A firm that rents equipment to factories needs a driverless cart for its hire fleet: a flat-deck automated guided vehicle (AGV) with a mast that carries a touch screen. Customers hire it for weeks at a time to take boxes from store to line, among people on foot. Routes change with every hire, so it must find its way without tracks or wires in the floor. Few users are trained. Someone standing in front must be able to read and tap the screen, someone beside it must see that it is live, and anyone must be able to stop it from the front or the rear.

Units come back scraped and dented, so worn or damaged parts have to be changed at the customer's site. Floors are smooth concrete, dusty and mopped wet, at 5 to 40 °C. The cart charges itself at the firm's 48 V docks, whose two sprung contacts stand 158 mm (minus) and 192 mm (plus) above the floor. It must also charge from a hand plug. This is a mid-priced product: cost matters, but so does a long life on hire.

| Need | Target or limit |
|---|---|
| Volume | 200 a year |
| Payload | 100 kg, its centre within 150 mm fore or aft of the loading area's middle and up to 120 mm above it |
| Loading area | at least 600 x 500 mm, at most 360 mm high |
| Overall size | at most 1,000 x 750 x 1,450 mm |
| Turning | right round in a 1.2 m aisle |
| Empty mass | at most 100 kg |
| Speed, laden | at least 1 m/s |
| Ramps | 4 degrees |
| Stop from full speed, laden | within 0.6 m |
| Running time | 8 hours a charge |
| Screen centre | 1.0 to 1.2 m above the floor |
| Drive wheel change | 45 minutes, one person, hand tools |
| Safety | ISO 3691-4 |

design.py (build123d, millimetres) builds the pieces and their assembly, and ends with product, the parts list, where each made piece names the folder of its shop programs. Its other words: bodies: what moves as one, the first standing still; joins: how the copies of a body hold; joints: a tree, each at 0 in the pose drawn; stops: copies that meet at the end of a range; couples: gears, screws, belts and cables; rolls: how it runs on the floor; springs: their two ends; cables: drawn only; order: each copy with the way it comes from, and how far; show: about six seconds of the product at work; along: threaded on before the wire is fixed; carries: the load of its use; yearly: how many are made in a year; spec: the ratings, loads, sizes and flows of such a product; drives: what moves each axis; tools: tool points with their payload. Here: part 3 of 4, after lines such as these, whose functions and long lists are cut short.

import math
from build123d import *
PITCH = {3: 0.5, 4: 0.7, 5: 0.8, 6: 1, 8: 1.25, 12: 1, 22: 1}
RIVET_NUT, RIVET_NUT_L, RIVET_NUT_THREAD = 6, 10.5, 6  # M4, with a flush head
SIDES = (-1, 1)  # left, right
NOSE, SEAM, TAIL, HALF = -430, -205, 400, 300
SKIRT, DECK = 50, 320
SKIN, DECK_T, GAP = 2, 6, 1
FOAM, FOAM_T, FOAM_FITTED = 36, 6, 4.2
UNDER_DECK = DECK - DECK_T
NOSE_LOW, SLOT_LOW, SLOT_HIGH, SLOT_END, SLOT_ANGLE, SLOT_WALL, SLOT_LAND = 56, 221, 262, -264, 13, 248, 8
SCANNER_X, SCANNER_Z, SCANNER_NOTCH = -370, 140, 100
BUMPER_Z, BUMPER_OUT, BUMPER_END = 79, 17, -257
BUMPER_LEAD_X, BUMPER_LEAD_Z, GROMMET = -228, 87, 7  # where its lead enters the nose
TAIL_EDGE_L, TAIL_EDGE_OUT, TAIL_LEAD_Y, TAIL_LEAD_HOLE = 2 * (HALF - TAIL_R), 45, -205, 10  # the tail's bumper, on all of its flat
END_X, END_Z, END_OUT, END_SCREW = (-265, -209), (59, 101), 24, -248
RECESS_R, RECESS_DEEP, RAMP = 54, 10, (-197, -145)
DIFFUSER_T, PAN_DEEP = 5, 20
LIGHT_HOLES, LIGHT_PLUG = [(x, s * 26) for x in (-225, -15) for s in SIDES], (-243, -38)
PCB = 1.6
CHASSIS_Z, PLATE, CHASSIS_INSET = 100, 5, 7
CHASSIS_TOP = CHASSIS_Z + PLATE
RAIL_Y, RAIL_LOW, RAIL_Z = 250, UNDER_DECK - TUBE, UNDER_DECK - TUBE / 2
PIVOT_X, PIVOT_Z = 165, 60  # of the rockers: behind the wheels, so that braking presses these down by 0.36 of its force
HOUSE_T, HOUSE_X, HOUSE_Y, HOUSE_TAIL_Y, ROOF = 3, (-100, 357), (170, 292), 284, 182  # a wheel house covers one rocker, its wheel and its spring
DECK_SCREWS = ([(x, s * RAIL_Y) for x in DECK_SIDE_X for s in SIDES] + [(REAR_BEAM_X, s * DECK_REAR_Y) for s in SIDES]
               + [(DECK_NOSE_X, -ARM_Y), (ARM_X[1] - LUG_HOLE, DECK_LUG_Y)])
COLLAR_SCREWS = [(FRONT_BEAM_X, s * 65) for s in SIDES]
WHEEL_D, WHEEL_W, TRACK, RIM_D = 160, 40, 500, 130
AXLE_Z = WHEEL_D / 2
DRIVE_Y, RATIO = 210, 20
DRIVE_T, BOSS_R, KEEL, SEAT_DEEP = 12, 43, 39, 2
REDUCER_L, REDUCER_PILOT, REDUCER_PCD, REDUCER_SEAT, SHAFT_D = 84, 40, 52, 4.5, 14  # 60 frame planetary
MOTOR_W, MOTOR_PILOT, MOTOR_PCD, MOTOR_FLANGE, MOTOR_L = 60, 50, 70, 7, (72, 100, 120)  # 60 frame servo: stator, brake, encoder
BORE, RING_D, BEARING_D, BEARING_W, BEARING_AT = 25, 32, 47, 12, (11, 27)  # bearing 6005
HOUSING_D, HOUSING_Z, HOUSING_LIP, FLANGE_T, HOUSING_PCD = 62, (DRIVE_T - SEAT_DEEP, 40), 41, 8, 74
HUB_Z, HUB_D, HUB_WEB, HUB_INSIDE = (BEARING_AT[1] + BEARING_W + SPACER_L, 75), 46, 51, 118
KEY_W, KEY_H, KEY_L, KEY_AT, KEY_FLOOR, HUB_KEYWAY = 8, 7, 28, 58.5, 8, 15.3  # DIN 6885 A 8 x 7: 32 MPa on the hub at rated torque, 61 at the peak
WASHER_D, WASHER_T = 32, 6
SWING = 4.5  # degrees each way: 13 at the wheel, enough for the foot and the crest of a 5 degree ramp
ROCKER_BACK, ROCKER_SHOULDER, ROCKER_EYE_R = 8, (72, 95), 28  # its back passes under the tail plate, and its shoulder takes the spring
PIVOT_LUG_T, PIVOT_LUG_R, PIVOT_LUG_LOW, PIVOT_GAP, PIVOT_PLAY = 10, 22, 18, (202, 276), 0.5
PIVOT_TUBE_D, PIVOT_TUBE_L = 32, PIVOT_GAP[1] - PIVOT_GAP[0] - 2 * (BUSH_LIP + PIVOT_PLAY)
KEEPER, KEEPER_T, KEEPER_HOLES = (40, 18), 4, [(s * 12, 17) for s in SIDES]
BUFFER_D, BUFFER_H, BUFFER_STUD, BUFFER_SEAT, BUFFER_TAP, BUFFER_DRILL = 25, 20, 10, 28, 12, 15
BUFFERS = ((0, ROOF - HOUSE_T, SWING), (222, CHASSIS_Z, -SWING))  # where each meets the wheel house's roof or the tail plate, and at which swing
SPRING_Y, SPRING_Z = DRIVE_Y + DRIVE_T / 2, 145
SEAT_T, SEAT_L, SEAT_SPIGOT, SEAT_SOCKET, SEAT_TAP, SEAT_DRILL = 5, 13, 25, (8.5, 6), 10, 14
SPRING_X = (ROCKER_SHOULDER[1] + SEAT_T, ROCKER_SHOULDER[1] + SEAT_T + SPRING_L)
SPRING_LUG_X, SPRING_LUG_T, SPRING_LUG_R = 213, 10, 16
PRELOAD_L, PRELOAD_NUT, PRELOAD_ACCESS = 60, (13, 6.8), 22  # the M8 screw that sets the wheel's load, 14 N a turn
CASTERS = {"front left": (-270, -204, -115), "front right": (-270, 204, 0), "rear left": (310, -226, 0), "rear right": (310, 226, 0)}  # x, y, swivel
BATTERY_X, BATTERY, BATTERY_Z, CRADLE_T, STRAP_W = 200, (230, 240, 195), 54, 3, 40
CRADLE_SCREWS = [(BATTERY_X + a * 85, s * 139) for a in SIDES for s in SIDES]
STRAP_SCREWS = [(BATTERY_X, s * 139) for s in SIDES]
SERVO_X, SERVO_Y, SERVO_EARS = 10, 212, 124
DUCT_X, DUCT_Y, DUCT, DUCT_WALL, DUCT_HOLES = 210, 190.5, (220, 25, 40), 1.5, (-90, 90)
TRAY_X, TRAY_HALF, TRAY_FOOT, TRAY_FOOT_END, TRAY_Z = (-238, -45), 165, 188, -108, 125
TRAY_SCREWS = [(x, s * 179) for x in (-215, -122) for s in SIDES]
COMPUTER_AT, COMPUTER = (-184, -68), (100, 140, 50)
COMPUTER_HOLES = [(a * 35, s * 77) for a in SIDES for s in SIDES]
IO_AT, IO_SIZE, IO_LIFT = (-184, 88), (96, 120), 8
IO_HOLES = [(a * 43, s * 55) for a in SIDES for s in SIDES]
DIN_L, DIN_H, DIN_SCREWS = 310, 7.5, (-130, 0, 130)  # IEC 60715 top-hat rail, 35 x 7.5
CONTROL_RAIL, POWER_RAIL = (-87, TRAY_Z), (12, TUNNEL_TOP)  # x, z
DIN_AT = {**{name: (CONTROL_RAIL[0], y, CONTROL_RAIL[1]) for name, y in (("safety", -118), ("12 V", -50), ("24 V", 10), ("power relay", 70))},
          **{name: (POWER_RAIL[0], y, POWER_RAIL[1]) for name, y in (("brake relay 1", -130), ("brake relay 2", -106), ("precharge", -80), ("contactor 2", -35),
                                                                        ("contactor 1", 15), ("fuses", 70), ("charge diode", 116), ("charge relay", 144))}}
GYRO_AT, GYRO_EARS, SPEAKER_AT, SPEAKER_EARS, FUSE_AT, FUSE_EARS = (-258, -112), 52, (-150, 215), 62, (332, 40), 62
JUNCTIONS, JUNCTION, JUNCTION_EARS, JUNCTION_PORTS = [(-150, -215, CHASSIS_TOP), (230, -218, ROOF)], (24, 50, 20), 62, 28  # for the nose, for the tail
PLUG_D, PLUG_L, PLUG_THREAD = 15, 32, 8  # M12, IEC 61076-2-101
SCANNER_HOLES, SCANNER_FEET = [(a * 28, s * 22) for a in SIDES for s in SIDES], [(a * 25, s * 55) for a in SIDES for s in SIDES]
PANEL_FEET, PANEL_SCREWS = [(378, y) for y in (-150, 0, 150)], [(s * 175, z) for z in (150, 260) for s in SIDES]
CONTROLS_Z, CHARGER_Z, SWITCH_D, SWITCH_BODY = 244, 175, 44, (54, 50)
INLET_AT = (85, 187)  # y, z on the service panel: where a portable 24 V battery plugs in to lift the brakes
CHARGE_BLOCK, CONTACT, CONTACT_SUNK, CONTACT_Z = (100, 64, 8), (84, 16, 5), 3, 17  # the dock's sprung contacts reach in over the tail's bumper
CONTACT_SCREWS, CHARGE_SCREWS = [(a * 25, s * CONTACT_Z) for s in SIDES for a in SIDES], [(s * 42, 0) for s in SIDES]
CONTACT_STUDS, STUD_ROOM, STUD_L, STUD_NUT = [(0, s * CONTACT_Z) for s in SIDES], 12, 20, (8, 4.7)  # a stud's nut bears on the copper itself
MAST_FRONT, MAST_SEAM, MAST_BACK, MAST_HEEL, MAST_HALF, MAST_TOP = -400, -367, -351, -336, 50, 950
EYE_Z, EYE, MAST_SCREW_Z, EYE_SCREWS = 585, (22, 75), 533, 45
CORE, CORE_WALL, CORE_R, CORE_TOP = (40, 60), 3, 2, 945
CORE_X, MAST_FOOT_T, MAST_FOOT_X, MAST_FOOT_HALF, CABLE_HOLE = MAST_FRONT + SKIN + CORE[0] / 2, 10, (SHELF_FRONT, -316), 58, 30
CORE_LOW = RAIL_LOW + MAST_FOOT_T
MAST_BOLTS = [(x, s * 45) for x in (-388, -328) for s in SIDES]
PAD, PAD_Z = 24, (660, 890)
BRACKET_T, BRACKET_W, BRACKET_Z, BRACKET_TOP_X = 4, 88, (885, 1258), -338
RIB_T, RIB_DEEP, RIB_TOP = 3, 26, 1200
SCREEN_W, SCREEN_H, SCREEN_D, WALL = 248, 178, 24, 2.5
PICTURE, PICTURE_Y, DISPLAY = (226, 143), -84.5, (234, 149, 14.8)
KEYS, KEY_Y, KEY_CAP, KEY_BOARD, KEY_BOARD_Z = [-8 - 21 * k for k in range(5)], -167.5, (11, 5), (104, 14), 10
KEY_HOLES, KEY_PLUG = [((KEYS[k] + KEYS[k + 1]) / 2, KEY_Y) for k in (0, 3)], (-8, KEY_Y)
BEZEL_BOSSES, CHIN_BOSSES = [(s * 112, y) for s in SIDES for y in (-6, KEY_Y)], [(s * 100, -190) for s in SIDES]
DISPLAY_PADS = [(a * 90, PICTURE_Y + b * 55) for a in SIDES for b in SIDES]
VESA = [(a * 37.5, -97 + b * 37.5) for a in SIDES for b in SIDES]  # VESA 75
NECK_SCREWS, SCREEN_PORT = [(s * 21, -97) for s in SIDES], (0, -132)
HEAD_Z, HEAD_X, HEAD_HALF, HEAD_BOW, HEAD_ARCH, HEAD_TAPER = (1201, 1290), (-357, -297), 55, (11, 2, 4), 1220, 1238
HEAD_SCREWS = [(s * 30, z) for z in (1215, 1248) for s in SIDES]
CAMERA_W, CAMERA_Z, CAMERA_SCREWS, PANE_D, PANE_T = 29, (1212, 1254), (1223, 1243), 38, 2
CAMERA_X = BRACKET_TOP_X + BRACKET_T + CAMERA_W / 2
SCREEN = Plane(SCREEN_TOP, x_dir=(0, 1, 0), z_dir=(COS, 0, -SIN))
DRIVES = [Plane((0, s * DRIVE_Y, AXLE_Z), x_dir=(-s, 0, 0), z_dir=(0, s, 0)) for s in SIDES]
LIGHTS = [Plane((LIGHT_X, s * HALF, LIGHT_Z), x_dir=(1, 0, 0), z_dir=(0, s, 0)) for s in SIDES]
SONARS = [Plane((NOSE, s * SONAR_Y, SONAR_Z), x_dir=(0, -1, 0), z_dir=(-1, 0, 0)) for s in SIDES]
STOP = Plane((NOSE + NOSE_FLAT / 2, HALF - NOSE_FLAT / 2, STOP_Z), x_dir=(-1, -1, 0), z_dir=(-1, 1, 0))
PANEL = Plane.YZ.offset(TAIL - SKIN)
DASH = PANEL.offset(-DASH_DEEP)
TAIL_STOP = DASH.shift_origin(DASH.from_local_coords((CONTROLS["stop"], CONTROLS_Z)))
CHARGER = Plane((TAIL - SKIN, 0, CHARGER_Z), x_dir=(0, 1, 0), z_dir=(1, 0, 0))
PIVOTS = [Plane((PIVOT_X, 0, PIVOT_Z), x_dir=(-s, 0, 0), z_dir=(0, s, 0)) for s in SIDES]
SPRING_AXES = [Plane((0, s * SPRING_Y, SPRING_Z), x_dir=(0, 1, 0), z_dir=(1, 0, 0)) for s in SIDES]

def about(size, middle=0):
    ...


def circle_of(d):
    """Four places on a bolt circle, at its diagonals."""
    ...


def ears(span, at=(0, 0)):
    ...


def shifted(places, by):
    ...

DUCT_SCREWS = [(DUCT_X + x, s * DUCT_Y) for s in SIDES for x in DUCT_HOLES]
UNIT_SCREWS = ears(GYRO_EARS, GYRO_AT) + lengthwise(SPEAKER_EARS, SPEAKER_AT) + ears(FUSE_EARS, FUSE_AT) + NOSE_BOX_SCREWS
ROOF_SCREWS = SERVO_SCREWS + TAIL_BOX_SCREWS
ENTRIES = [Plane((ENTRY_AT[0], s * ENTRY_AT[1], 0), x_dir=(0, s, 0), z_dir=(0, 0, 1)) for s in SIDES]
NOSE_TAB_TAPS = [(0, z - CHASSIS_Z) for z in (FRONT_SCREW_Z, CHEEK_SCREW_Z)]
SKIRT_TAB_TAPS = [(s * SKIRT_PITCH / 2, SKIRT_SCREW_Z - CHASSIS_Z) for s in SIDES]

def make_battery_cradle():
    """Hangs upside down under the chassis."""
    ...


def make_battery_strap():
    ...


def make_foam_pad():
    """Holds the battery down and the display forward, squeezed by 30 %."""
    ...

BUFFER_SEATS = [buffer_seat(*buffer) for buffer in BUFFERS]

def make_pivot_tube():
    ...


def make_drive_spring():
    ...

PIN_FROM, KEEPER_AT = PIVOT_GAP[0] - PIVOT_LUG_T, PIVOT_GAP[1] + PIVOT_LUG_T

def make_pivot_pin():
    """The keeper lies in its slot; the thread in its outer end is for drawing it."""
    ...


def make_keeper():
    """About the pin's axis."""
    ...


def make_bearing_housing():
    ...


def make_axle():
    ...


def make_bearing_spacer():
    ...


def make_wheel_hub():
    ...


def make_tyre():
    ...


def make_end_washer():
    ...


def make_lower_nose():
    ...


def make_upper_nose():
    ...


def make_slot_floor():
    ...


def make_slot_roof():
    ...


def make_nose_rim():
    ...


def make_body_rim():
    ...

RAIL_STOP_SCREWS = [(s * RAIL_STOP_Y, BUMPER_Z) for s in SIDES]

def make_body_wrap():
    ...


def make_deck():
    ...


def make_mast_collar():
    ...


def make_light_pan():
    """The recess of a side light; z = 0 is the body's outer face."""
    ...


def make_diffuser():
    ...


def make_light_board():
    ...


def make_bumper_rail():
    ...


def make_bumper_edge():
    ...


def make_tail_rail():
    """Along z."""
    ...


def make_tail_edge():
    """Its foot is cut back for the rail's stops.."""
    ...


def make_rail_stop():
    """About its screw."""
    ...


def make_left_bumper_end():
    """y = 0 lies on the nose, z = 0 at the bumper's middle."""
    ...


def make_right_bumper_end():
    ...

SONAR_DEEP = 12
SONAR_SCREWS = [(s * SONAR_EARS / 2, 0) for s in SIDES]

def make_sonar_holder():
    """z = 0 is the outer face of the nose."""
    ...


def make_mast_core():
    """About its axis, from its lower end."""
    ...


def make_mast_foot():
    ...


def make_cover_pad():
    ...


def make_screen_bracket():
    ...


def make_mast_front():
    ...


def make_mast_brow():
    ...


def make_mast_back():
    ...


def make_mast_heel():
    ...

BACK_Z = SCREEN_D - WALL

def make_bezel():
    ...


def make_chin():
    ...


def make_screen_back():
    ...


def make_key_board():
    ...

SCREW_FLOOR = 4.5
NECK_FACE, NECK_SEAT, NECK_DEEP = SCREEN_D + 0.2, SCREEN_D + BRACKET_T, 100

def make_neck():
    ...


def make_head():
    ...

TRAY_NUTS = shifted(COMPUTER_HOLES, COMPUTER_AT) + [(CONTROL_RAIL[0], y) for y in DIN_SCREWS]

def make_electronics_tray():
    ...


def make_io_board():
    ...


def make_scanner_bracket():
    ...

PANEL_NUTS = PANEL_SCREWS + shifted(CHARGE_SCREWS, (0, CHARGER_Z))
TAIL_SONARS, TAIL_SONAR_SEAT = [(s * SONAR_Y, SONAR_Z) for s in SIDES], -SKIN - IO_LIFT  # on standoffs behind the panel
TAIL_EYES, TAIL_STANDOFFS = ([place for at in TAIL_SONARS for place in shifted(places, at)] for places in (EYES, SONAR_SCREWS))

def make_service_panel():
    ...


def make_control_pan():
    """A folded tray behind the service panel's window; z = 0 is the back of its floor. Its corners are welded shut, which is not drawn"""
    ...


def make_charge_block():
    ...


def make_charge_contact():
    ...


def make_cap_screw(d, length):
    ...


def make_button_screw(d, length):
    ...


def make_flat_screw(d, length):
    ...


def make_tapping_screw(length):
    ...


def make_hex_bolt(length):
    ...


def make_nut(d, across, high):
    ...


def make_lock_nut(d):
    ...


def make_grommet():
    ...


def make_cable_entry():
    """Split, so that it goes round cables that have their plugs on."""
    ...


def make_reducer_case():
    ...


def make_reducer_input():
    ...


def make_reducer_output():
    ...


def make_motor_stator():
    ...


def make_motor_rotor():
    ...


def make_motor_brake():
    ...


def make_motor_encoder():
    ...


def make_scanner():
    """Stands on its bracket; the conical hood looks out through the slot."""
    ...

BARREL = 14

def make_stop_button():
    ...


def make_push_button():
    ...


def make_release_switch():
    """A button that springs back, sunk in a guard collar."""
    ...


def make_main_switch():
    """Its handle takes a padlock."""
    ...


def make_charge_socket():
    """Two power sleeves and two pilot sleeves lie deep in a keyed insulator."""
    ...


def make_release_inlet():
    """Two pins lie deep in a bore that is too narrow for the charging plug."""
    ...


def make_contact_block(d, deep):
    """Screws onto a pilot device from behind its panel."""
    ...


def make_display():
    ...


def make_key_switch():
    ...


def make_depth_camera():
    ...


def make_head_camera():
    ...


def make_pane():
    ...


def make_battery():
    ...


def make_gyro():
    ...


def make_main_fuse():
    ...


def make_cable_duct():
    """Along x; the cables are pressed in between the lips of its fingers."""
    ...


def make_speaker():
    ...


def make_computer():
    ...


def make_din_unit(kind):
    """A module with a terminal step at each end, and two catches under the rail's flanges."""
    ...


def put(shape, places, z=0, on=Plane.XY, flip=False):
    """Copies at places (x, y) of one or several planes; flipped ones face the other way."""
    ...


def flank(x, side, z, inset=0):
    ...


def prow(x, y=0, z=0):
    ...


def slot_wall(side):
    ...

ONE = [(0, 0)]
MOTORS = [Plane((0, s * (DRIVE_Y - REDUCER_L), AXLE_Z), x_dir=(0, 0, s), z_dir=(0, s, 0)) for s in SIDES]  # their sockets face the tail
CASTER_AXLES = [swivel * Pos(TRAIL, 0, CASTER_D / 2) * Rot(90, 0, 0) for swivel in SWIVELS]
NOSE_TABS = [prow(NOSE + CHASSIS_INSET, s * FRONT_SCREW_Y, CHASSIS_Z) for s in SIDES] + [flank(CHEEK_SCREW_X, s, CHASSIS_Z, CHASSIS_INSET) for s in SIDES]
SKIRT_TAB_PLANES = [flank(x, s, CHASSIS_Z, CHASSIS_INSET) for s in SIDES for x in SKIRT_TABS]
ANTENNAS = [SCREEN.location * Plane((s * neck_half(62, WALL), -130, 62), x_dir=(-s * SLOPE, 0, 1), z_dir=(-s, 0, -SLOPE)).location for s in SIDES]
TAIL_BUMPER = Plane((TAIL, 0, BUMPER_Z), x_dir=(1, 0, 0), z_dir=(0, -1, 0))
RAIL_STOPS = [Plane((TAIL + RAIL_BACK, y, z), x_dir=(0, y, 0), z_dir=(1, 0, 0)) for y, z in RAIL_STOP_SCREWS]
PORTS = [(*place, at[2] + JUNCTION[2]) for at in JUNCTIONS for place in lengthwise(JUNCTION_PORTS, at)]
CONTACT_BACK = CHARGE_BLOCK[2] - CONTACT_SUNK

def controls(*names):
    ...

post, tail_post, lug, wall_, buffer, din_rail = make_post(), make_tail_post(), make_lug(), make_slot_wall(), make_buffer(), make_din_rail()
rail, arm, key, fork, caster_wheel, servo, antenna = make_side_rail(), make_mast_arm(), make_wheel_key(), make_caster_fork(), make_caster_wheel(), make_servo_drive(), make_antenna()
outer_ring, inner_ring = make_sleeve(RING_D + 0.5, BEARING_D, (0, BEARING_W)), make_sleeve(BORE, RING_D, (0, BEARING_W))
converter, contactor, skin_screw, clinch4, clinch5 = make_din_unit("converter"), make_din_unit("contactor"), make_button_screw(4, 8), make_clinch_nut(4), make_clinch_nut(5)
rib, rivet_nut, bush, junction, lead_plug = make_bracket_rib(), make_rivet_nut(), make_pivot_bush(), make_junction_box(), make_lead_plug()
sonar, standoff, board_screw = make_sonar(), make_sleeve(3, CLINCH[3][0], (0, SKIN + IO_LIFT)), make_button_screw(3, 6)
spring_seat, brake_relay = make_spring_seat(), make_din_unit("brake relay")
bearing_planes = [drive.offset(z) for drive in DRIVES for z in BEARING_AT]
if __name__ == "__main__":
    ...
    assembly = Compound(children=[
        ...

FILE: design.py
        *put(make_pivot_tube(), ONE, (sum(PIVOT_GAP) - PIVOT_TUBE_L) / 2, PIVOTS),  # Pivot tube
        *[pivot.offset(sum(PIVOT_GAP) / 2 + end * PIVOT_TUBE_L / 2).location * Rot(90 - 90 * end, 0, 0) * bush for pivot in PIVOTS for end in SIDES],  # Pivot bush

        *[Pos(0, y) * DRIVES[0].location * seat.location * buffer for y in (0, 2 * DRIVE_Y + DRIVE_T) for seat in BUFFER_SEATS],  # Buffer
        *put(make_pivot_pin(), ONE, PIN_FROM, PIVOTS),  # Pivot pin
        *put(make_keeper(), ONE, KEEPER_AT, PIVOTS),  # Keeper
        *put(make_button_screw(5, 12), KEEPER_HOLES, KEEPER_AT + KEEPER_T, PIVOTS),  # Keeper screw
        *put(spring_seat, ONE, ROCKER_SHOULDER[1], SPRING_AXES),  # Spring seat
        *put(make_cap_screw(5, 20), ONE, ROCKER_SHOULDER[1] + SEAT_L, SPRING_AXES),  # Seat screw
        *put(make_drive_spring(), ONE, SPRING_X[0], SPRING_AXES),  # Drive spring
        *put(spring_seat, ONE, SPRING_X[1] + SEAT_T, SPRING_AXES, flip=True),  # Spring seat
        *put(make_hex_bolt(PRELOAD_L), ONE, SPRING_X[1] + SEAT_T - SEAT_SOCKET[1] + PRELOAD_L, SPRING_AXES),  # Preload screw
        *put(make_nut(8, *PRELOAD_NUT), ONE, SPRING_LUG_X + SPRING_LUG_T, SPRING_AXES),  # Preload nut
        *put(make_reducer_case(), ONE, on=DRIVES),  # Reducer case
        *put(make_reducer_input(), ONE, on=DRIVES),  # Reducer input
        *put(make_reducer_output(), ONE, on=DRIVES),  # Reducer output
        *put(make_cap_screw(5, 12), circle_of(REDUCER_PCD), REDUCER_SEAT, DRIVES),  # Reducer screw
        *put(make_motor_stator(), ONE, on=MOTORS),  # Motor stator
        *put(make_motor_rotor(), ONE, on=MOTORS),  # Motor rotor
        *put(make_motor_brake(), ONE, on=MOTORS),  # Motor brake
        *put(make_motor_encoder(), ONE, on=MOTORS),  # Motor encoder
        *put(make_cap_screw(4, 16), circle_of(MOTOR_PCD), -MOTOR_FLANGE, MOTORS, flip=True),  # Motor screw
        *put(make_bearing_housing(), ONE, on=DRIVES),  # Bearing housing
        *put(make_cap_screw(5, 16), circle_of(HOUSING_PCD), DRIVE_T + FLANGE_T, DRIVES),  # Housing screw
        *put(outer_ring, ONE, on=bearing_planes),  # Outer ring
        *put(inner_ring, ONE, on=bearing_planes),  # Inner ring
        *put(make_bearing_spacer(), ONE, BEARING_W, bearing_planes),  # Bearing spacer
        *put(make_axle(), ONE, on=DRIVES),  # Axle
        *[drive.location * Pos(KEY_FLOOR, 0, KEY_AT) * Rot(0, 90, 0) * key for drive in DRIVES],  # Wheel key
        *put(make_wheel_hub(), ONE, on=DRIVES),  # Wheel hub
        *put(make_tyre(), ONE, on=DRIVES),  # Tyre
        *put(make_end_washer(), ONE, HUB_Z[1], DRIVES),  # End washer
        *put(make_flat_screw(8, 20), ONE, HUB_Z[1] + WASHER_T, DRIVES),  # End screw
        *put(make_cable_entry(), ONE, CHASSIS_Z, ENTRIES),  # Cable entry

        *put(make_battery_cradle(), [(BATTERY_X, 0)], CHASSIS_Z, flip=True),  # Battery cradle
        *put(make_cap_screw(5, 8), CRADLE_SCREWS, CHASSIS_Z - CRADLE_T, flip=True),  # Cradle screw
        Pos(BATTERY_X, 0, BATTERY_Z) * make_battery(),  # Battery-1
        Pos(BATTERY_X, 0, CHASSIS_TOP) * make_battery_strap(),  # Battery strap-1
        *put(make_foam_pad(), ears(BATTERY[1] - FOAM - 10, (BATTERY_X, 0)), BATTERY_Z + BATTERY[2]),  # Foam pad
        *put(make_cap_screw(5, 8), STRAP_SCREWS, CHASSIS_TOP + SKIN),  # Strap screw
        *[Pos(SERVO_X, s * SERVO_Y, ROOF) * Rot(0, 0, 90) * servo for s in SIDES],  # Servo drive
        Pos(*GYRO_AT, CHASSIS_TOP) * make_gyro(),  # Gyro-1
        Pos(*SPEAKER_AT, CHASSIS_TOP) * Rot(0, 0, 90) * make_speaker(),  # Speaker-1
        Pos(*FUSE_AT, CHASSIS_TOP) * make_main_fuse(),  # Main fuse-1
        *[Pos(at) * Rot(0, 0, 90) * junction for at in JUNCTIONS],  # Junction box
        *[Pos(at) * lead_plug for at in PORTS],  # Lead plug
        *put(make_cap_screw(4, 8), UNIT_SCREWS, CHASSIS_TOP + 3),  # Unit screw
        *put(make_cap_screw(4, 8), ROOF_SCREWS, ROOF + 3),  # Unit screw
        *put(make_cable_duct(), ears(2 * DUCT_Y, (DUCT_X, 0)), ROOF),  # Cable duct
        *put(make_button_screw(4, 6), DUCT_SCREWS, ROOF + DUCT_WALL),  # Duct screw

        Pos(0, 0, CHASSIS_TOP) * make_electronics_tray(),  # Electronics tray-1
        *put(clinch4, TRAY_NUTS, TRAY_Z - SKIN, flip=True),  # Tray nut
        *put(standoff, shifted(IO_HOLES, IO_AT), TRAY_Z - SKIN),  # Standoff
        Pos(*IO_AT, TRAY_Z + IO_LIFT) * make_io_board(),  # IO board-1
        *put(board_screw, shifted(IO_HOLES, IO_AT), TRAY_Z + IO_LIFT + PCB),  # Board screw
        Pos(*COMPUTER_AT, TRAY_Z) * make_computer(),  # Computer-1
        *put(make_cap_screw(4, 8), shifted(COMPUTER_HOLES, COMPUTER_AT), TRAY_Z + 3),  # Computer screw
        *[Pos(x, 0, z) * din_rail for x, z in (CONTROL_RAIL, POWER_RAIL)],  # DIN rail
        *put(make_button_screw(4, 6), [(0, y) for y in DIN_SCREWS], 1, [Plane((x, 0, z)) for x, z in (CONTROL_RAIL, POWER_RAIL)]),  # Rail screw
        Pos(DIN_AT["safety"]) * make_din_unit("safety"),  # Safety controller-1
        Pos(DIN_AT["12 V"]) * converter,  # Converter 12 V-1
        Pos(DIN_AT["24 V"]) * converter,  # Converter 24 V-1
        Pos(DIN_AT["power relay"]) * make_din_unit("power relay"),  # Power relay-1
        *[Pos(DIN_AT[f"contactor {k}"]) * contactor for k in (1, 2)],  # Contactor
        Pos(DIN_AT["precharge"]) * make_din_unit("precharge"),  # Precharge relay-1
        Pos(DIN_AT["fuses"]) * make_din_unit("fuses"),  # Fuse block-1
        Pos(DIN_AT["charge diode"]) * make_din_unit("charge diode"),  # Charge diode-1
        Pos(DIN_AT["charge relay"]) * make_din_unit("charge relay"),  # Charge relay-1
        *[Pos(DIN_AT[f"brake relay {k}"]) * brake_relay for k in (1, 2)],  # Brake relay
        *put(make_cap_screw(5, 8), TRAY_SCREWS, CHASSIS_TOP + SKIN),  # Tray screw

        Pos(SCANNER_X, 0, CHASSIS_TOP) * make_scanner_bracket(),  # Scanner bracket-1
        Pos(SCANNER_X, 0, SCANNER_Z) * make_scanner(),  # Scanner-1
        *put(make_cap_screw(4, 10), shifted(SCANNER_HOLES, (SCANNER_X, 0)), SCANNER_Z - SKIN, flip=True),  # Scanner screw
        *put(clinch5, shifted(SCANNER_FEET, (SCANNER_X, 0)) + PANEL_FEET, CHASSIS_TOP + SKIN),  # Bracket nut
        *put(make_cap_screw(5, 10), shifted(SCANNER_FEET, (SCANNER_X, 0)) + PANEL_FEET, CHASSIS_Z, flip=True),  # Bracket screw

        Pos() * make_service_panel(),  # Service panel-1
        *put(make_control_pan(), [(0, CONTROLS_Z)], -SKIN, DASH),  # Control pan
        *put(clinch4, PANEL_NUTS, -SKIN, PANEL, flip=True),  # Panel nut
        *put(standoff, TAIL_STANDOFFS, on=PANEL, flip=True),  # Standoff
        *put(board_screw, TAIL_STANDOFFS, TAIL_SONAR_SEAT - 2, PANEL, flip=True),  # Board screw
        *put(make_push_button(), controls("reset", "power"), on=DASH),  # Push button
        *put(make_contact_block(30, 34), controls("reset", "power"), on=DASH),  # Button contacts
        *put(make_release_switch(), controls("release"), on=DASH),  # Release switch
        *put(make_contact_block(30, 34), controls("release"), on=DASH),  # Release contacts
        *put(make_main_switch(), controls("main switch"), on=DASH),  # Main switch
        *put(make_contact_block(*SWITCH_BODY), controls("main switch"), on=DASH),  # Switch contacts
        *put(make_charge_socket(), controls("socket"), on=DASH),  # Charge socket
        *put(make_contact_block(30, 34), controls("socket"), on=DASH),  # Socket shell
        *put(make_release_inlet(), [INLET_AT], on=PANEL),  # Release inlet
        *put(make_contact_block(30, 34), [INLET_AT], on=PANEL),  # Inlet shell
        *put(make_charge_block(), ONE, on=CHARGER),  # Charge block
        *put(make_flat_screw(4, 12), CHARGE_SCREWS, CHARGE_BLOCK[2], CHARGER),  # Charge screw
        *put(make_charge_contact(), CONTACT_STUDS, CONTACT_BACK, CHARGER),  # Charge contact
        *put(make_flat_screw(4, 16), CONTACT_SCREWS, CONTACT_BACK + CONTACT[2], CHARGER),  # Contact screw
        *put(make_lock_nut(4), CONTACT_SCREWS, on=CHARGER, flip=True),  # Contact nut
        *put(make_flat_screw(5, STUD_L), CONTACT_STUDS, CONTACT_BACK + CONTACT[2], CHARGER),  # Contact stud
        *put(make_nut(5, *STUD_NUT), CONTACT_STUDS, CONTACT_BACK, [CHARGER, CHARGER.offset(-STUD_NUT[1])], flip=True),  # Stud nut

        Pos() * make_lower_nose(),  # Lower nose-1
        Pos() * make_upper_nose(),  # Upper nose-1
        Pos(0, 0, SLOT_LOW - SKIN) * make_slot_floor(),  # Slot floor-1
        Pos(0, 0, SLOT_HIGH) * make_slot_roof(),  # Slot roof-1
        *put(wall_, ONE, on=[slot_wall(s) for s in SIDES]),  # Slot wall
        Pos(0, 0, UNDER_DECK) * make_nose_rim(),  # Nose rim-1
        Pos(0, 0, BUMPER_Z) * make_bumper_rail(),  # Bumper rail-1
        Pos(0, 0, BUMPER_Z) * make_bumper_edge(),  # Bumper edge-1
        Pos(0, -HALF, BUMPER_Z) * make_left_bumper_end(),  # Left bumper end-1
        Pos(0, HALF, BUMPER_Z) * make_right_bumper_end(),  # Right bumper end-1
        *put(clinch4, ONE, -SKIN, [flank(END_SCREW, s, BUMPER_Z) for s in SIDES], flip=True),  # Bumper nut
        *put(make_cap_screw(4, 25), ONE, END_OUT - 5, [flank(END_SCREW, s, BUMPER_Z) for s in SIDES]),  # Bumper screw
        *put(make_grommet(), ONE, -SKIN, [flank(BUMPER_LEAD_X, -1, BUMPER_LEAD_Z), Plane.YZ.shift_origin((0, TAIL_LEAD_Y, BUMPER_Z)).offset(TAIL)]),  # Grommet
        *put(make_sonar_holder(), ONE, on=SONARS),  # Sonar holder
        *put(sonar, ONE, on=SONARS),  # Sonar
        *put(sonar, TAIL_SONARS, TAIL_SONAR_SEAT + SONAR_DEEP, PANEL),  # Sonar
        *put(make_tapping_screw(9.5), SONAR_SCREWS, -SONAR_DEEP - 2, SONARS, flip=True),  # Sonar screw
        *put(make_stop_button(), ONE, on=[STOP, TAIL_STOP]),  # Stop button
        *put(make_contact_block(30, 36), ONE, on=[STOP, TAIL_STOP]),  # Stop contacts
        *put(skin_screw, NOSE_TAB_TAPS[:1], PLATE + SKIN, NOSE_TABS[:2]),  # Nose screw
        *put(skin_screw, NOSE_TAB_TAPS[1:], PLATE + SKIN, NOSE_TABS[2:]),  # Nose screw

        Pos() * make_body_wrap(),  # Body wrap-1
        Pos(0, 0, UNDER_DECK) * make_body_rim(),  # Body rim-1
        TAIL_BUMPER.location * make_tail_rail(),  # Tail rail-1
        TAIL_BUMPER.location * make_tail_edge(),  # Tail edge-1
        *put(make_rail_stop(), ONE, on=RAIL_STOPS),  # Rail stop
        *put(clinch4, ONE, SKIN, RAIL_STOPS),  # Edge nut
        *put(skin_screw, RAIL_STOP_SCREWS, on=PANEL, flip=True),  # Edge screw
        *put(make_light_pan(), ONE, on=LIGHTS),  # Light pan
        *put(make_diffuser(), ONE, -RECESS_DEEP - DIFFUSER_T, LIGHTS),  # Diffuser
        *put(make_light_board(), ONE, -PAN_DEEP - PCB, LIGHTS),  # Light board
        *put(make_tapping_screw(9.5), LIGHT_HOLES, -PAN_DEEP - PCB, LIGHTS, flip=True),  # Light screw
        *put(skin_screw, SKIRT_TAB_TAPS, PLATE + SKIN, SKIRT_TAB_PLANES),  # Skirt screw
        *put(skin_screw, PANEL_SCREWS, SKIN, PANEL),  # Skirt screw
        Pos(0, 0, UNDER_DECK) * make_deck(),  # Deck-1
        Pos(0, 0, UNDER_DECK) * make_mast_collar(),  # Mast collar-1
        *put(rivet_nut, DECK_SCREWS[:-1] + COLLAR_SCREWS, UNDER_DECK),  # Rivet nut
        *put(make_flat_screw(4, 16), DECK_SCREWS[:-1], DECK),  # Deck screw
        *put(make_flat_screw(4, 12), DECK_SCREWS[-1:], DECK),  # Lug screw
        *put(make_flat_screw(4, 16), COLLAR_SCREWS, DECK),  # Collar screw

        Pos(0, 0, RAIL_LOW) * make_mast_foot(),  # Mast foot-1
        Pos(CORE_X, 0, CORE_LOW) * make_mast_core(),  # Mast core-1
        *put(make_cover_pad(), [(0, z) for z in PAD_Z], CORE_X + CORE[0] / 2, Plane.YZ),  # Cover pad
        Pos() * make_screen_bracket(),  # Screen bracket-1
        *[Plane.XZ.offset(y).location * rib for y in (CORE[1] / 2, -CORE[1] / 2 - RIB_T)],  # Bracket rib
        *put(make_cap_screw(8, 20), MAST_BOLTS, CORE_LOW),  # Mast bolt
        Pos(MAST_FRONT + SKIN, 0, EYE_Z) * make_depth_camera(),  # Depth camera-1
        *put(make_cap_screw(3, 8), ears(EYE_SCREWS, (0, EYE_Z)), CORE_X + CORE[0] / 2, Plane.YZ),  # Camera screw
        Pos(CAMERA_X, 0, 0) * make_head_camera(),  # Head camera-1
        *put(make_cap_screw(3, 8), [(0, z) for z in CAMERA_SCREWS], on=prow(BRACKET_TOP_X)),  # Camera screw
        Pos() * make_mast_front(),  # Mast front-1
        Pos() * make_mast_brow(),  # Mast brow-1
        Pos() * make_mast_back(),  # Mast back-1
        Pos() * make_mast_heel(),  # Mast heel-1
        *put(rivet_nut, [(0, MAST_SCREW_Z)], -SKIN, prow(MAST_FRONT)),  # Rivet nut
        *put(make_button_screw(4, 12), [(0, MAST_SCREW_Z)], on=prow(MAST_FRONT)),  # Shell screw
        *put(make_button_screw(4, 6), [(0, z) for z in PAD_Z], MAST_BACK, Plane.YZ),  # Mast screw

        SCREEN.location * make_bezel(),  # Bezel-1
        SCREEN.location * make_chin(),  # Chin-1
        SCREEN.location * make_display(),  # Display-1
        *put(make_key_board(), [(KEYS[2], KEY_Y)], KEY_BOARD_Z + PCB, SCREEN, flip=True),  # Key board
        *put(make_key_switch(), [(x, KEY_Y) for x in KEYS], on=SCREEN),  # Key
        *put(make_tapping_screw(9.5), KEY_HOLES, KEY_BOARD_Z + PCB, SCREEN),  # Key screw
        SCREEN.location * make_screen_back(),  # Screen back-1
        *put(clinch4, VESA, BACK_Z, SCREEN, flip=True),  # Screen nut
        *put(make_foam_pad(), DISPLAY_PADS, WALL + DISPLAY[2], SCREEN),  # Foam pad
        *put(make_tapping_screw(9.5), BEZEL_BOSSES + CHIN_BOSSES, SCREEN_D, SCREEN),  # Back screw
        *put(make_cap_screw(4, 10), VESA, SCREEN_D + BRACKET_T, SCREEN),  # Screen screw
        SCREEN.location * make_neck(),  # Neck-1
        *[place * antenna for place in ANTENNAS],  # Antenna
        *put(make_cap_screw(4, 8), NECK_SCREWS, NECK_SEAT + WALL, SCREEN),  # Neck screw
        Pos() * make_head(),  # Head-1
        Pos(CAMERA_X, 0, HEAD_Z[1] - PANE_T) * make_pane(),  # Pane-1
        *put(make_cap_screw(4, 10), HEAD_SCREWS, BRACKET_TOP_X + BRACKET_T + SCREW_FLOOR, Plane.YZ),  # Head screw
    ])


# ---------------------------------------------------------------- product

def made(name, material, finish):
    return name, {"folder": name.lower().replace(" ", "_"), "material": material, "finish": finish}


def bought(name, what, finish, grams, material="plastic", threads=()):
    return name, {"bought": what, "finish": finish, "material": material, "grams": grams, **({"threads": list(threads)} if threads else {})}


def thread(d, start, end, male=False):
    return {"male": male, "d": d, "pitch": PITCH[d], "from": start, "to": end}


def tapped(d, places, zs):
    return [thread(d, (x, y, zs[0]), (x, y, zs[1])) for x, y in places]


def copies(name, last, first=1):
    return [f"{name}-{k}" for k in range(first, last + 1)]


def share(k, name, each=1):
    """The copies of a piece that belong to side or corner k, counted from 0."""
    return copies(name, (k + 1) * each, k * each + 1)


def step(names, way=None, travel=30):
    names = [names] if isinstance(names, str) else names
    return {"put": names} if way is None else {"put": names, "from": list(way), "travel": travel}


def group(name, steps, way=None, travel=30):
    return [{"group": name, "steps": steps}, step(f"@{name}", way, travel)]


UP, DOWN, FORE, AFT = (0, 0, 1), (0, 0, -1), (-1, 0, 0), (1, 0, 0)
ACROSS = [(0, s, 0) for s in SIDES]
BEHIND, BEFORE = tuple(SCREEN.z_dir), tuple(-SCREEN.z_dir)
HANDS = ("left", "right")

STEEL, SHEET, ALLOY = "mild steel S235", "aluminium 5052-H32", "aluminium 6061-T6"
GREY, BLACK, WHITE, SLATE = "#6d747c paint", "#202124 paint", "#f6f6f6 paint", "#4e4f52 paint"
MOTOR = "brushless servo motor 48 V 400 W 3000 rpm 1.27 N m, 60 frame, with 24 V spring brake and 2500-line encoder"
REDUCER = "planetary reducer 20:1, two stages, 60 frame, 44 N m, clamp hub input"
CASTER = "swivel castor 75 x 32, 80 kg, plate 95 x 70, 100 high"
STOP_BUTTON, PUSH_BUTTON = "emergency stop button 22 mm, 40 mm head, turn to release, 2 NC 24 V 3 A", "push button 22 mm, 2 NO 60 V 5 A"
RELEASE_SWITCH = "push button 22 mm with guard collar, spring return (hold to run), 2 NO 24 V 3 A"
MAIN_SWITCH = "three-pole isolator switch 60 V 63 A, lockable, 22 mm mount"
CHARGE_SOCKET = "charging socket 60 V 20 A, touch-proof female, 2 poles and 2 pilot contacts, 22 mm mount"
RELEASE_INLET = "two-pole inlet 24 V 5 A with fuse and series diode, 22 mm mount"
BARREL_THREAD, BLOCK_THREAD = [thread(22, (0, 0, 0), (0, 0, -BARREL), male=True)], [thread(22, (0, 0, -SKIN), (0, 0, -BARREL - 1))]
# The screws of the rockers, the rear casters, the mast's foot and the battery's cradle take medium threadlocker, which no join names
STANDARD = {
    "ISO4017 M8x16": ["Pad bolt"], "ISO4017 M8x20": ["Caster bolt"], "ISO4017 M8x60": ["Preload screw"],
    "ISO7040 M8": ["Caster nut"], "ISO10511 M4": ["Contact nut"], "ISO4032 M5": ["Stud nut"], "ISO4032 M8": ["Preload nut"],
    "ISO4762 M3x8": ["Camera screw"], "ISO4762 M4x8": ["Unit screw", "Computer screw", "Neck screw"],
    "ISO4762 M4x10": ["Scanner screw", "Screen screw", "Head screw"], "ISO4762 M4x16": ["Motor screw"], "ISO4762 M4x25": ["Bumper screw"],
    "ISO4762 M5x8": ["Tray screw", "Cradle screw", "Strap screw"], "ISO4762 M5x10": ["Bracket screw"], "ISO4762 M5x12": ["Reducer screw"], "ISO4762 M5x16": ["Housing screw"],
    "ISO4762 M5x20": ["Seat screw"], "ISO4762 M8x20": ["Mast bolt"],
    "ISO7380 M3x6": ["Board screw"], "ISO7380 M4x6": ["Rail screw", "Duct screw", "Mast screw"], "ISO7380 M4x8": ["Nose screw", "Skirt screw", "Edge screw"], "ISO7380 M4x12": ["Shell screw"],
    "ISO7380 M5x12": ["Keeper screw"],
    "ISO10642 M4x12": ["Lug screw", "Charge screw"], "ISO10642 M4x16": ["Deck screw", "Collar screw", "Contact screw"], "ISO10642 M5x20": ["Contact stud"], "ISO10642 M8x20": ["End screw"],
    "TAPPING 2.9x9.5": ["Light screw", "Key screw", "Sonar screw", "Back screw"],
    "CLINCH M4": ["Tray nut", "Panel nut", "Bumper nut", "Edge nut", "Screen nut"], "CLINCH M5": ["Bracket nut"], "STANDOFF M3x10": ["Standoff"],
    "BEARING 6005": ["Outer ring", "Inner ring"],
}
FINISHES = {**dict.fromkeys(("Deck screw", "Lug screw", "Shell screw", "Collar screw", "Nose screw", "Bumper screw", "Mast screw", "Back screw", "Neck screw", "Head screw", "End screw"),
                            {"finish": "blackened steel"}),
            **dict.fromkeys(("Skirt screw", "Contact screw"), {"finish": "zinc steel"}),
            **dict.fromkeys(("Contact stud", "Stud nut"), {"finish": "brass", "material": "brass"})}

PIECES = dict([
    *[made(name, STEEL, GREY) for name in ("Chassis plate", "Tail plate", "Left wheel house", "Right wheel house", "Motor tunnel", "Pivot lug", "Spring lug", "Caster pad", "Post", "Tail post",
                                           "Side rail", "Front beam", "Middle beam", "Rear beam", "Mast arm", "Mast shelf", "Lug", "Nose tab", "Skirt tab")],
    *[made(name, STEEL, BLACK) for name in ("Left rocker", "Right rocker", "Pivot tube")],
    *[made(name, STEEL, "zinc steel") for name in ("Battery cradle", "Battery strap", "Keeper", "Rail stop")],
    made("Drive spring", "spring steel", "zinc steel"),
    made("Spring seat", "free-cutting steel 11SMnPb30", "zinc steel"),
    made("Bearing housing", ALLOY, "aluminium"),
    made("Wheel hub", ALLOY, "black anodised aluminium"),
    made("Tyre", "rubber", "#26272a rubber"),
    made("Axle", "alloy steel 42CrMo4", "blackened steel"),
    *[made(name, "free-cutting steel 11SMnPb30", "blackened steel") for name in ("Bearing spacer", "End washer")],
    made("Pivot pin", "hardened shaft steel", "blackened steel"),
    made("Foam pad", "foam", "black rubber"),
    *[made(name, SHEET, BLACK) for name in ("Lower nose", "Upper nose", "Slot floor", "Slot roof", "Slot wall", "Nose rim", "Mast front", "Mast brow", "Mast back", "Mast heel", "Service panel", "Control pan")],
    *[made(name, SHEET, BLACK) for name in ("Screen bracket", "Bracket rib", "Screen back")],
    made("Bumper rail", "aluminium 6063-T6", BLACK),
    made("Tail rail", "aluminium 6063-T6", WHITE),
    *[made(name, SHEET, WHITE) for name in ("Body wrap", "Body rim")],
    *[made(name, ALLOY, SLATE) for name in ("Deck", "Mast collar")],

    made("Light pan", "ABS", "#f6f6f6 plastic"),
    made("Neck", "ABS", "#202124 plastic"),
    made("Diffuser", "acrylic", "#0a6cf0 plastic"),
    *[made(name, "PA12", BLACK) for name in ("Left bumper end", "Right bumper end", "Sonar holder", "Bezel", "Chin", "Head")],
    *[made(name, ALLOY, BLACK) for name in ("Mast core", "Mast foot", "Cover pad")],
    *[made(name, SHEET, "aluminium") for name in ("Electronics tray", "Scanner bracket")],
    made("Charge block", "acetal (POM)", "black plastic"),
    made("Charge contact", "copper", "nickel"),
    *[made(name, "FR4", "green") for name in ("IO board", "Light board", "Key board")],

    bought("Motor stator", MOTOR, "#2b2d30 paint", 950, "aluminium"),
    bought("Motor rotor", MOTOR, "steel", 330, "steel"),
    bought("Motor brake", MOTOR, "#45484d paint", 380, "steel"),
    bought("Motor encoder", MOTOR, "black plastic", 90),
    bought("Reducer case", REDUCER, "#8d939a paint", 650, "steel", tapped(5, circle_of(REDUCER_PCD), (0, -10)) + tapped(4, circle_of(MOTOR_PCD), (-REDUCER_L, 12 - REDUCER_L))),
    bought("Reducer input", REDUCER, "steel", 230, "steel"),
    bought("Reducer output", REDUCER, "steel", 300, "steel"),
    bought("Pivot bush", "flanged plain bearing 20 x 23 x 21.5, PTFE-lined bronze, ISO 3547", "bronze", 20, "bronze"),
    bought("Buffer", "rubber buffer 25 x 20, 70 Shore A, 900 N, with stud M6 x 10", "black rubber", 21, "rubber NR", [thread(6, (0, 0, 0), (0, 0, -BUFFER_STUD), male=True)]),
    bought("Wheel key", "parallel key DIN 6885 A 8 x 7 x 28", "steel", 12, "steel"),
    bought("Rivet nut", "blind rivet nut M4 with a flush head, 6 x 10.5, for walls to 3", "zinc steel", 1, "steel", tapped(4, ONE, (RIVET_NUT_THREAD - RIVET_NUT_L, -RIVET_NUT_L))),
    bought("Caster plate", CASTER, "zinc steel", 270, "steel"),
    bought("Caster fork", CASTER, "blackened steel", 300, "steel"),
    bought("Caster wheel", CASTER, "#26272a rubber", 170, "polyurethane"),
    bought("Battery", "LiFePO4 battery pack 48 V 30 Ah with protection board (BMS), thermistor and charge gauge on CAN", "#1f4f8f paint", 13000, "steel"),
    bought("Servo drive", "servo drive 24 to 60 V, 15 A, 30 A peak, CAN, with 24 V logic supply, safe torque off, ready contact and encoder output", "#2b2d30 paint", 320, "aluminium"),
    bought("Computer", "fanless computer 12 V 35 W with Wi-Fi, CAN and audio", "aluminium", 950, "aluminium"),
    bought("Gyro", "gyroscope module 5 V 0.3 W", "#c0281e paint", 40, "aluminium"),
    bought("Speaker", "loudspeaker 50 mm 8 ohm 3 W", "black plastic", 70),
    bought("Main fuse", "fuse 58 V 40 A in a screw-down holder", "black plastic", 45),
    bought("DIN rail", "top-hat rail 35 x 7.5, IEC 60715", "zinc steel", 105, "steel"),
    bought("Safety controller", "programmable safety controller 24 V 7 W, 20 inputs, 12 outputs, speed monitor for two encoders, DIN rail clip", "#f2c200 plastic", 450),
    bought("Converter 12 V", "DC-DC converter 48 V to 12 V 60 W, DIN rail clip", "#b9bec4 plastic", 215),
    bought("Converter 24 V", "DC-DC converter 48 V to 24 V 60 W with output diode, DIN rail clip", "#b9bec4 plastic", 215),
    bought("Contactor", "two-pole DC contactor 60 V 60 A, 24 V coil, with mirror contact, DIN rail clip", "#54585e plastic", 380),
    bought("Fuse block", "distribution block with fuses 58 V, 2 x 5 A and 20 A, DIN rail clip", "#d9dcdf plastic", 160),
    bought("Power relay", "DC relay 60 V 20 A, 24 V coil, DIN rail clip", "#d9dcdf plastic", 110),
    bought("Charge relay", "DC relay 60 V 20 A, 24 V coil, with mirror contact, DIN rail clip", "#d9dcdf plastic", 120),
    bought("Brake relay", "force-guided relay 24 V 6 A, 2 NO and 1 NC, 24 V coil, with varistor, DIN rail clip", "#f2c200 plastic", 90),
    bought("Precharge relay", "two-pole precharge relay 60 V with resistor 22 ohm, 24 V coil, DIN rail clip", "#54585e plastic", 140),
    bought("Charge diode", "ideal-diode module 60 V 20 A, two inputs with a signal contact each, DIN rail clip", "#b9bec4 plastic", 250),
    bought("Junction box", "junction box 24 V 4 A, two keyed M12 sockets", "#f2c200 plastic", 50, threads=tapped(12, ears(JUNCTION_PORTS), (JUNCTION[2], JUNCTION[2] - PLUG_THREAD - 2))),
    bought("Lead plug", "keyed plug M12, 4 poles, 24 V 4 A", "black plastic", 15, threads=[thread(12, (0, 0, 0), (0, 0, -PLUG_THREAD), male=True)]),
    bought("Cable duct", "slotted wiring duct 25 x 40, 220 long", "#8d939a plastic", 45, "PVC"),
    bought("Scanner", "safety laser scanner 270 degrees with switched fields, 24 V 4 W", "#17181a plastic", 800, threads=tapped(4, SCANNER_HOLES, (0, 10))),
    bought("Sonar", "ultrasonic range sensor, two 16 mm eyes, 5 V 0.1 W", "#55575b plastic", 15),
    bought("Bumper edge", "switching safety edge profile 26 x 12 with T foot 30, 24 V, 8k2", "#2a2b2d rubber", 290, "rubber EPDM"),
    bought("Tail edge", "hollow switching safety edge profile 30 x 40 with T foot 30, 450 long with end caps, trips in 6 and yields 20 more under 400 N, 24 V, 8k2", "#2a2b2d rubber", 300, "rubber EPDM"),
    bought("Grommet", "cable grommet 4 x 7, for 2 mm sheet", "black rubber", 0.3, "rubber EPDM"),
    bought("Cable entry", "split cable grommet 56 x 16 for three cables, for 5 mm plate", "black rubber", 7, "rubber EPDM"),
    bought("Stop button", STOP_BUTTON, "#f0202a plastic", 35, threads=BARREL_THREAD),
    bought("Stop contacts", STOP_BUTTON, "#f2c200 plastic", 30, threads=BLOCK_THREAD),
    bought("Push button", PUSH_BUTTON, "stainless steel", 20, "stainless steel", BARREL_THREAD),
    bought("Button contacts", PUSH_BUTTON, "black plastic", 20, threads=BLOCK_THREAD),
    bought("Release switch", RELEASE_SWITCH, "black plastic", 20, threads=BARREL_THREAD),
    bought("Release contacts", RELEASE_SWITCH, "black plastic", 20, threads=BLOCK_THREAD),
    bought("Main switch", MAIN_SWITCH, "#c0281e plastic", 30, threads=BARREL_THREAD),
    bought("Switch contacts", MAIN_SWITCH, "black plastic", 190, threads=BLOCK_THREAD),
    bought("Charge socket", CHARGE_SOCKET, "black plastic", 25, threads=BARREL_THREAD),
    bought("Socket shell", CHARGE_SOCKET, "black plastic", 20, threads=BLOCK_THREAD),
    bought("Release inlet", RELEASE_INLET, "black plastic", 20, threads=BARREL_THREAD),
    bought("Inlet shell", RELEASE_INLET, "black plastic", 20, threads=BLOCK_THREAD),
    bought("Display", "touch display 10.5 inch, 12 V 8 W, with its controller", "#0b1c4a plastic", 560, "glass"),
    bought("Key", "tactile switch 6 x 6 with oval cap, 12 V 50 mA", "#34363a plastic", 1),
    bought("Depth camera", "stereo depth camera 90 x 24, USB 5 V 2 W", "#1b1c1f paint", 90, "aluminium",
           [thread(3, (CORE[0] - CORE_WALL, 0, z), (CORE[0] - CORE_WALL - 7, 0, z)) for z in about(EYE_SCREWS)]),
    bought("Head camera", "industrial camera 29 x 29 with wide-angle lens, USB 5 V 3 W", "#1b1c1f paint", 110, "aluminium",
           [thread(3, (-CAMERA_W / 2, 0, z), (6 - CAMERA_W / 2, 0, z)) for z in CAMERA_SCREWS]),
    bought("Pane", "glass window 38 x 2", "clear", 6, "glass"),
    bought("Antenna", "self-adhesive Wi-Fi antenna 44 x 16", "black plastic", 4),
    *[(name, {"bought": what, **FINISHES.get(name, {})}) for what, names in STANDARD.items() for name in names],
])

HOUSES, ROCKERS = ([f"{hand.title()} {name}-1" for hand in HANDS] for name in ("wheel house", "rocker"))
BODIES, JOINTS, STOPS, SPRINGS, COUPLES, DRIVEN = {"frame": ["Chassis plate-1"]}, [], [], [], [], []
JOINS = [
    # MIG fillets and butts of the frame
    *[[name, "Chassis plate-1", "weld"] for name in [*HOUSES, "Motor tunnel-1", *copies("Post", 2), *copies("Nose tab", 4), "Skirt tab-1", "Skirt tab-3"]],
    *[[name, "Tail plate-1", "weld"] for name in [*HOUSES, "Motor tunnel-1", *copies("Post", 4, 3), *copies("Pivot lug", 4), *copies("Spring lug", 2), *copies("Caster pad", 2), "Skirt tab-2", "Skirt tab-4"]],
    *[[f"Spring lug-{k}", f"Post-{k + 2}", "weld"] for k in (1, 2)],
    *[[name, house, "weld"] for k, house in enumerate(HOUSES, 1) for name in ("Motor tunnel-1", f"Post-{k + 2}", f"Tail post-{k}")],
    *[[name, f"Side rail-{k}", "weld"] for k in (1, 2) for name in (f"Post-{k}", f"Post-{k + 2}", f"Tail post-{k}")],
    *[[rail, f"{beam} beam-1", "weld"] for rail in copies("Side rail", 2) for beam in ("Front", "Middle", "Rear")],
    *[[name, "Front beam-1", "weld"] for name in ("Mast arm-1", "Mast arm-2", "Mast shelf-1", "Lug-7")],
    *[[name, "Mast shelf-1", "weld"] for name in copies("Mast arm", 2)],
    *[[name, f"Side rail-{k + 1}", "weld"] for k in (0, 1) for name in share(k, "Lug", 3)],
    # MIG fillets of the rockers
    *[[f"Pivot tube-{k}", rocker, "weld"] for k, rocker in enumerate(ROCKERS, 1)],
    # TIG seams of the covers and the mast, dressed flush where they show
    *[[name, "Lower nose-1", "weld"] for name in ("Slot floor-1", "Upper nose-1", "Bumper rail-1")],
    *[[wall, plate, "weld"] for wall in copies("Slot wall", 2) for plate in ("Slot floor-1", "Slot roof-1")],
    ["Slot roof-1", "Upper nose-1", "weld"], ["Nose rim-1", "Upper nose-1", "weld"], ["Body rim-1", "Body wrap-1", "weld"], ["Tail rail-1", "Body wrap-1", "weld"],
    ["Mast brow-1", "Mast front-1", "weld"], ["Mast heel-1", "Mast back-1", "weld"], ["Control pan-1", "Service panel-1", "weld"],
    *[[name, "Mast core-1", "weld"] for name in ("Mast foot-1", "Cover pad-1", "Cover pad-2", "Screen bracket-1")],
    *[[rib, name, "weld"] for rib in copies("Bracket rib", 2) for name in ("Mast core-1", "Screen bracket-1")],
    # Rivet nuts are upset behind the tube's wall
    *[[f"Rivet nut-{k}", tube_, "crimp"] for k, tube_ in enumerate(2 * copies("Side rail", 2) + 2 * ["Rear beam-1"] + ["Mast arm-1"] + 2 * ["Front beam-1"] + ["Mast core-1"], 1)],
    # Self-adhesive pads and antennas
    *[[name, "Battery-1", "glue"] for name in copies("Foam pad", 2)], *[[name, "Display-1", "glue"] for name in copies("Foam pad", 6, 3)],
    *[[name, "Neck-1", "glue"] for name in copies("Antenna", 2)],
    # Pans, diffusers, holders and pane are bonded with elastic polyurethane, whose line is not drawn
    *[[name, "Body wrap-1", "glue"] for name in copies("Light pan", 2)], *[[f"Diffuser-{k}", f"Light pan-{k}", "glue"] for k in (1, 2)],
    *[[name, "Lower nose-1", "glue"] for name in copies("Sonar holder", 2)], ["Pane-1", "Head-1", "glue"],
    # Self-clinching nuts and standoffs, bushes, clips and solder
    *[[name, "Electronics tray-1", "press"] for name in copies("Tray nut", 7) + copies("Standoff", 4)],
    *[[name, "Scanner bracket-1", "press"] for name in copies("Bracket nut", 4)],
    *[[name, "Service panel-1", "press"] for name in copies("Bracket nut", 7, 5) + copies("Panel nut", 6) + copies("Standoff", 8, 5)],
    *[[name, "Lower nose-1", "press"] for name in copies("Bumper nut", 2)], *[[name, "Screen back-1", "press"] for name in copies("Screen nut", 4)],
    *[[f"Edge nut-{k}", f"Rail stop-{k}", "press"] for k in (1, 2)],
    *[[name, f"Pivot tube-{k + 1}", "press"] for k in (0, 1) for name in share(k, "Pivot bush", 2)],
    ["Grommet-1", "Lower nose-1", "snap"], ["Grommet-2", "Body wrap-1", "snap"], *[[name, "Tail plate-1", "snap"] for name in copies("Cable entry", 2)],
    *[[name, "Key board-1", "solder"] for name in copies("Key", 5)],
]
ON_CONTROL_RAIL = ["Safety controller-1", "Converter 12 V-1", "Converter 24 V-1", "Power relay-1"]
ON_POWER_RAIL = ["Contactor-1", "Contactor-2", "Precharge relay-1", "Fuse block-1", "Charge diode-1", "Charge relay-1", *copies("Brake relay", 2)]
JOINS += [[name, f"DIN rail-{k}", "snap"] for k, names in enumerate((ON_CONTROL_RAIL, ON_POWER_RAIL), 1) for name in names]

for k, (side, hand) in enumerate(zip(SIDES, HANDS)):
    n, axle = k + 1, [0, side * TRACK / 2, AXLE_Z]
    carried = {"Pivot tube": 1, "Pivot bush": 2, "Buffer": 2, "Spring seat": 1, "Seat screw": 1, "Reducer case": 1, "Reducer screw": 4, "Motor stator": 1,
               "Motor brake": 1, "Motor encoder": 1, "Motor screw": 4, "Bearing housing": 1, "Housing screw": 4, "Outer ring": 2}
    BODIES[f"{hand} rocker"] = [ROCKERS[k], *[copy for name, each in carried.items() for copy in share(k, name, each)]]
    BODIES[f"{hand} wheel"] = [f"{name}-{n}" for name in ("Wheel hub", "Tyre", "Axle", "Wheel key", "End washer", "End screw", "Reducer output")] + share(k, "Inner ring", 2) + share(k, "Bearing spacer", 2)
    BODIES[f"{hand} rotor"] = [f"Motor rotor-{n}", f"Reducer input-{n}"]
    JOINS += [[f"Tyre-{n}", f"Wheel hub-{n}", "overmould"], [f"Reducer input-{n}", f"Motor rotor-{n}", "clamp"], [f"Wheel key-{n}", f"Axle-{n}", "press"],
              *[[ring, f"Bearing housing-{n}", "press"] for ring in share(k, "Outer ring", 2)], *[[ring, f"Axle-{n}", "press"] for ring in share(k, "Inner ring", 2)]]
    JOINTS += [{"name": f"{hand} rocker", "type": "hinge", "on": "frame", "moves": f"{hand} rocker", "at": [PIVOT_X, side * sum(PIVOT_GAP) / 2, PIVOT_Z], "axis": [0, 1, 0],
                "range": [-SWING, SWING], "holds_by": "load"},
               {"name": f"{hand} wheel", "type": "hinge", "on": f"{hand} rocker", "moves": f"{hand} wheel", "at": axle, "axis": [0, 1, 0]},
               {"name": f"{hand} rotor", "type": "hinge", "on": f"{hand} rocker", "moves": f"{hand} rotor", "at": list(MOTORS[k].origin), "axis": [0, 1, 0]}]
    STOPS += [{"joint": f"{hand} rocker", "at": swing, "between": [name, meets]} for name, meets, (*_, swing) in zip(share(k, "Buffer", 2), (HOUSES[k], "Tail plate-1"), BUFFERS)]
    SPRINGS += [{"copy": f"Drive spring-{n}", "from": [f"{hand} rocker", [SPRING_X[0], side * SPRING_Y, SPRING_Z]], "to": ["frame", [SPRING_X[1], side * SPRING_Y, SPRING_Z]]}]
    COUPLES += [{"follows": f"{hand} rotor", "drive": f"{hand} wheel", "ratio": RATIO, "between": [f"Reducer input-{n}", f"Reducer output-{n}"], "unit": True}]
    # 1.27 N m x 20 x 0.9; the drive's current limit holds the peak to the reducer's rating; 3000 rpm / 20
    DRIVEN += [{"joint": f"{hand} wheel", "by": [f"Motor stator-{n}", f"Motor rotor-{n}"], "rated": 22.8, "peak": 44, "speed": 900, "brake": True}]

for k, (corner, (x, y, _)) in enumerate(CASTERS.items()):
    axle = Plane(CASTER_AXLES[k])
    BODIES[f"{corner} fork"], BODIES[f"{corner} roller"] = share(k, "Caster fork"), share(k, "Caster wheel")
    JOINTS += [{"name": f"{corner} swivel", "type": "hinge", "on": "frame", "moves": f"{corner} fork", "at": [x, y, 86], "axis": UP},
               {"name": f"{corner} roller", "type": "hinge", "on": f"{corner} fork", "moves": f"{corner} roller", "at": list(axle.origin), "axis": list(-axle.z_dir)}]


def caster(k):
    return step(share(k, "Caster plate") + share(k, "Caster fork") + share(k, "Caster wheel"), DOWN, 60)


def drive_unit(k):
    n, out, inward = k + 1, ACROSS[k], ACROSS[1 - k]
    inner, outer = ([f"Outer ring-{2 * k + j}", f"Inner ring-{2 * k + j}"] for j in (1, 2))
    return group(f"{HANDS[k]} drive", [
        step(ROCKERS[k]), step(f"Pivot tube-{n}", out),
        step(f"Pivot bush-{2 * n - 1}", inward), step(f"Pivot bush-{2 * n}", out),
        *[step(name, tuple((DRIVES[0].location * seat.location).z_axis.direction)) for name, seat in zip(share(k, "Buffer", 2), BUFFER_SEATS)],
        step(f"Spring seat-{n}", AFT), step(f"Seat screw-{n}", AFT),
        step([f"Reducer {name}-{n}" for name in ("case", "input", "output")], inward, 50), step(share(k, "Reducer screw", 4), out),
        step([f"Motor {name}-{n}" for name in ("stator", "rotor", "brake", "encoder")], inward, 50), step(share(k, "Motor screw", 4), inward, 130),
        *group(f"{HANDS[k]} bearing", [step(f"Bearing housing-{n}"), step(inner, inward), step(f"Axle-{n}", inward, 70), step(f"Bearing spacer-{2 * n - 1}", out, 50),
                                       step(outer, out, 40), step(f"Bearing spacer-{2 * n}", out), step(f"Wheel key-{n}", tuple(DRIVES[k].x_dir), 10)], out, 50),
        step(share(k, "Housing screw", 4), out),
        *group(f"{HANDS[k]} tyre", [step(f"Wheel hub-{n}"), {"put": [f"Tyre-{n}"], "in_place": "poured"}], out, 60),
        step(f"End washer-{n}", out), step(f"End screw-{n}", out),
    ], DOWN, 200) + [step(f"Pivot pin-{n}", out, 110), {"put": [f"Keeper-{n}"], "path": [[0, 0, 5], [0, 30 * SIDES[k], 0]]}, step(share(k, "Keeper screw", 2), out)]


def preload(k):
    """The spring goes in slack from the side; its screw then loads the wheel, which stands on a scale."""
    n, hand = k + 1, HANDS[k]
    return [{"group": f"{hand} spring", "steps": [step(f"Drive spring-{n}"), step(f"Spring seat-{n + 2}", AFT)]},
            {"put": [f"@{hand} spring"], "path": [[SEAT_L - SEAT_T + GAP, 0, 0], [0, 100 * SIDES[k], 0]]},
            *group(f"{hand} preload", [step(f"Preload screw-{n}"), step(f"Preload nut-{n}", FORE, PRELOAD_L)], AFT, 190)]


ORDER = [
    step("Chassis plate-1"), step("Motor tunnel-1", UP), step("Tail plate-1", DOWN), step(copies("Pivot lug", 4), DOWN), step(copies("Post", 4) + copies("Caster pad", 2), UP),
    step(copies("Spring lug", 2), UP), step(HOUSES, UP, 200), step(copies("Tail post", 2), UP), step(copies("Nose tab", 4) + copies("Skirt tab", 4), UP, 60),
    *group("top frame", [step("Front beam-1"), step(copies("Side rail", 2), AFT), step("Middle beam-1", UP), step("Rear beam-1", AFT),
                         step(copies("Mast arm", 2), FORE), step("Mast shelf-1", DOWN), step(copies("Lug", 7), UP)], UP),
    step(copies("Rivet nut", 9), UP),
    *[caster(k) for k in range(4)], step(copies("Caster bolt", 8), UP), step(copies("Pad bolt", 8), DOWN, 100),
    {"put": ["Caster nut-1"], "path": [[0, 0, -12.3], [-45, 0, 0], [0, 0, -90]]}, step(copies("Caster nut", 8, 2), DOWN, 100),
    step("Battery cradle-1", DOWN), step(copies("Cradle screw", 4), DOWN),
    *drive_unit(0), *drive_unit(1), *preload(0), *preload(1), step(copies("Cable entry", 2), UP),
    *[step(f"Servo drive-{k + 1}", ACROSS[k], 130) for k in (0, 1)], step(copies("Junction box", 2) + copies("Cable duct", 2) + ["Gyro-1", "Speaker-1", "Main fuse-1", "DIN rail-2"], UP, 50),
    step(copies("Unit screw", 14) + copies("Duct screw", 4) + copies("Rail screw", 6, 4), UP, 50), step(ON_POWER_RAIL, UP),
    *group("electronics", [step("Electronics tray-1"), step(copies("Tray nut", 7) + copies("Standoff", 4), DOWN), step(["IO board-1", "Computer-1", "DIN rail-1"], UP),
                           step(copies("Board screw", 4) + copies("Computer screw", 4) + copies("Rail screw", 3), UP), step(ON_CONTROL_RAIL, UP)], UP, 230),
    step(copies("Tray screw", 4), UP),
    *group("scanner", [step("Scanner bracket-1"), step(copies("Bracket nut", 4), UP), step("Scanner-1", UP), step(copies("Scanner screw", 4), DOWN, 45)], FORE, 130),
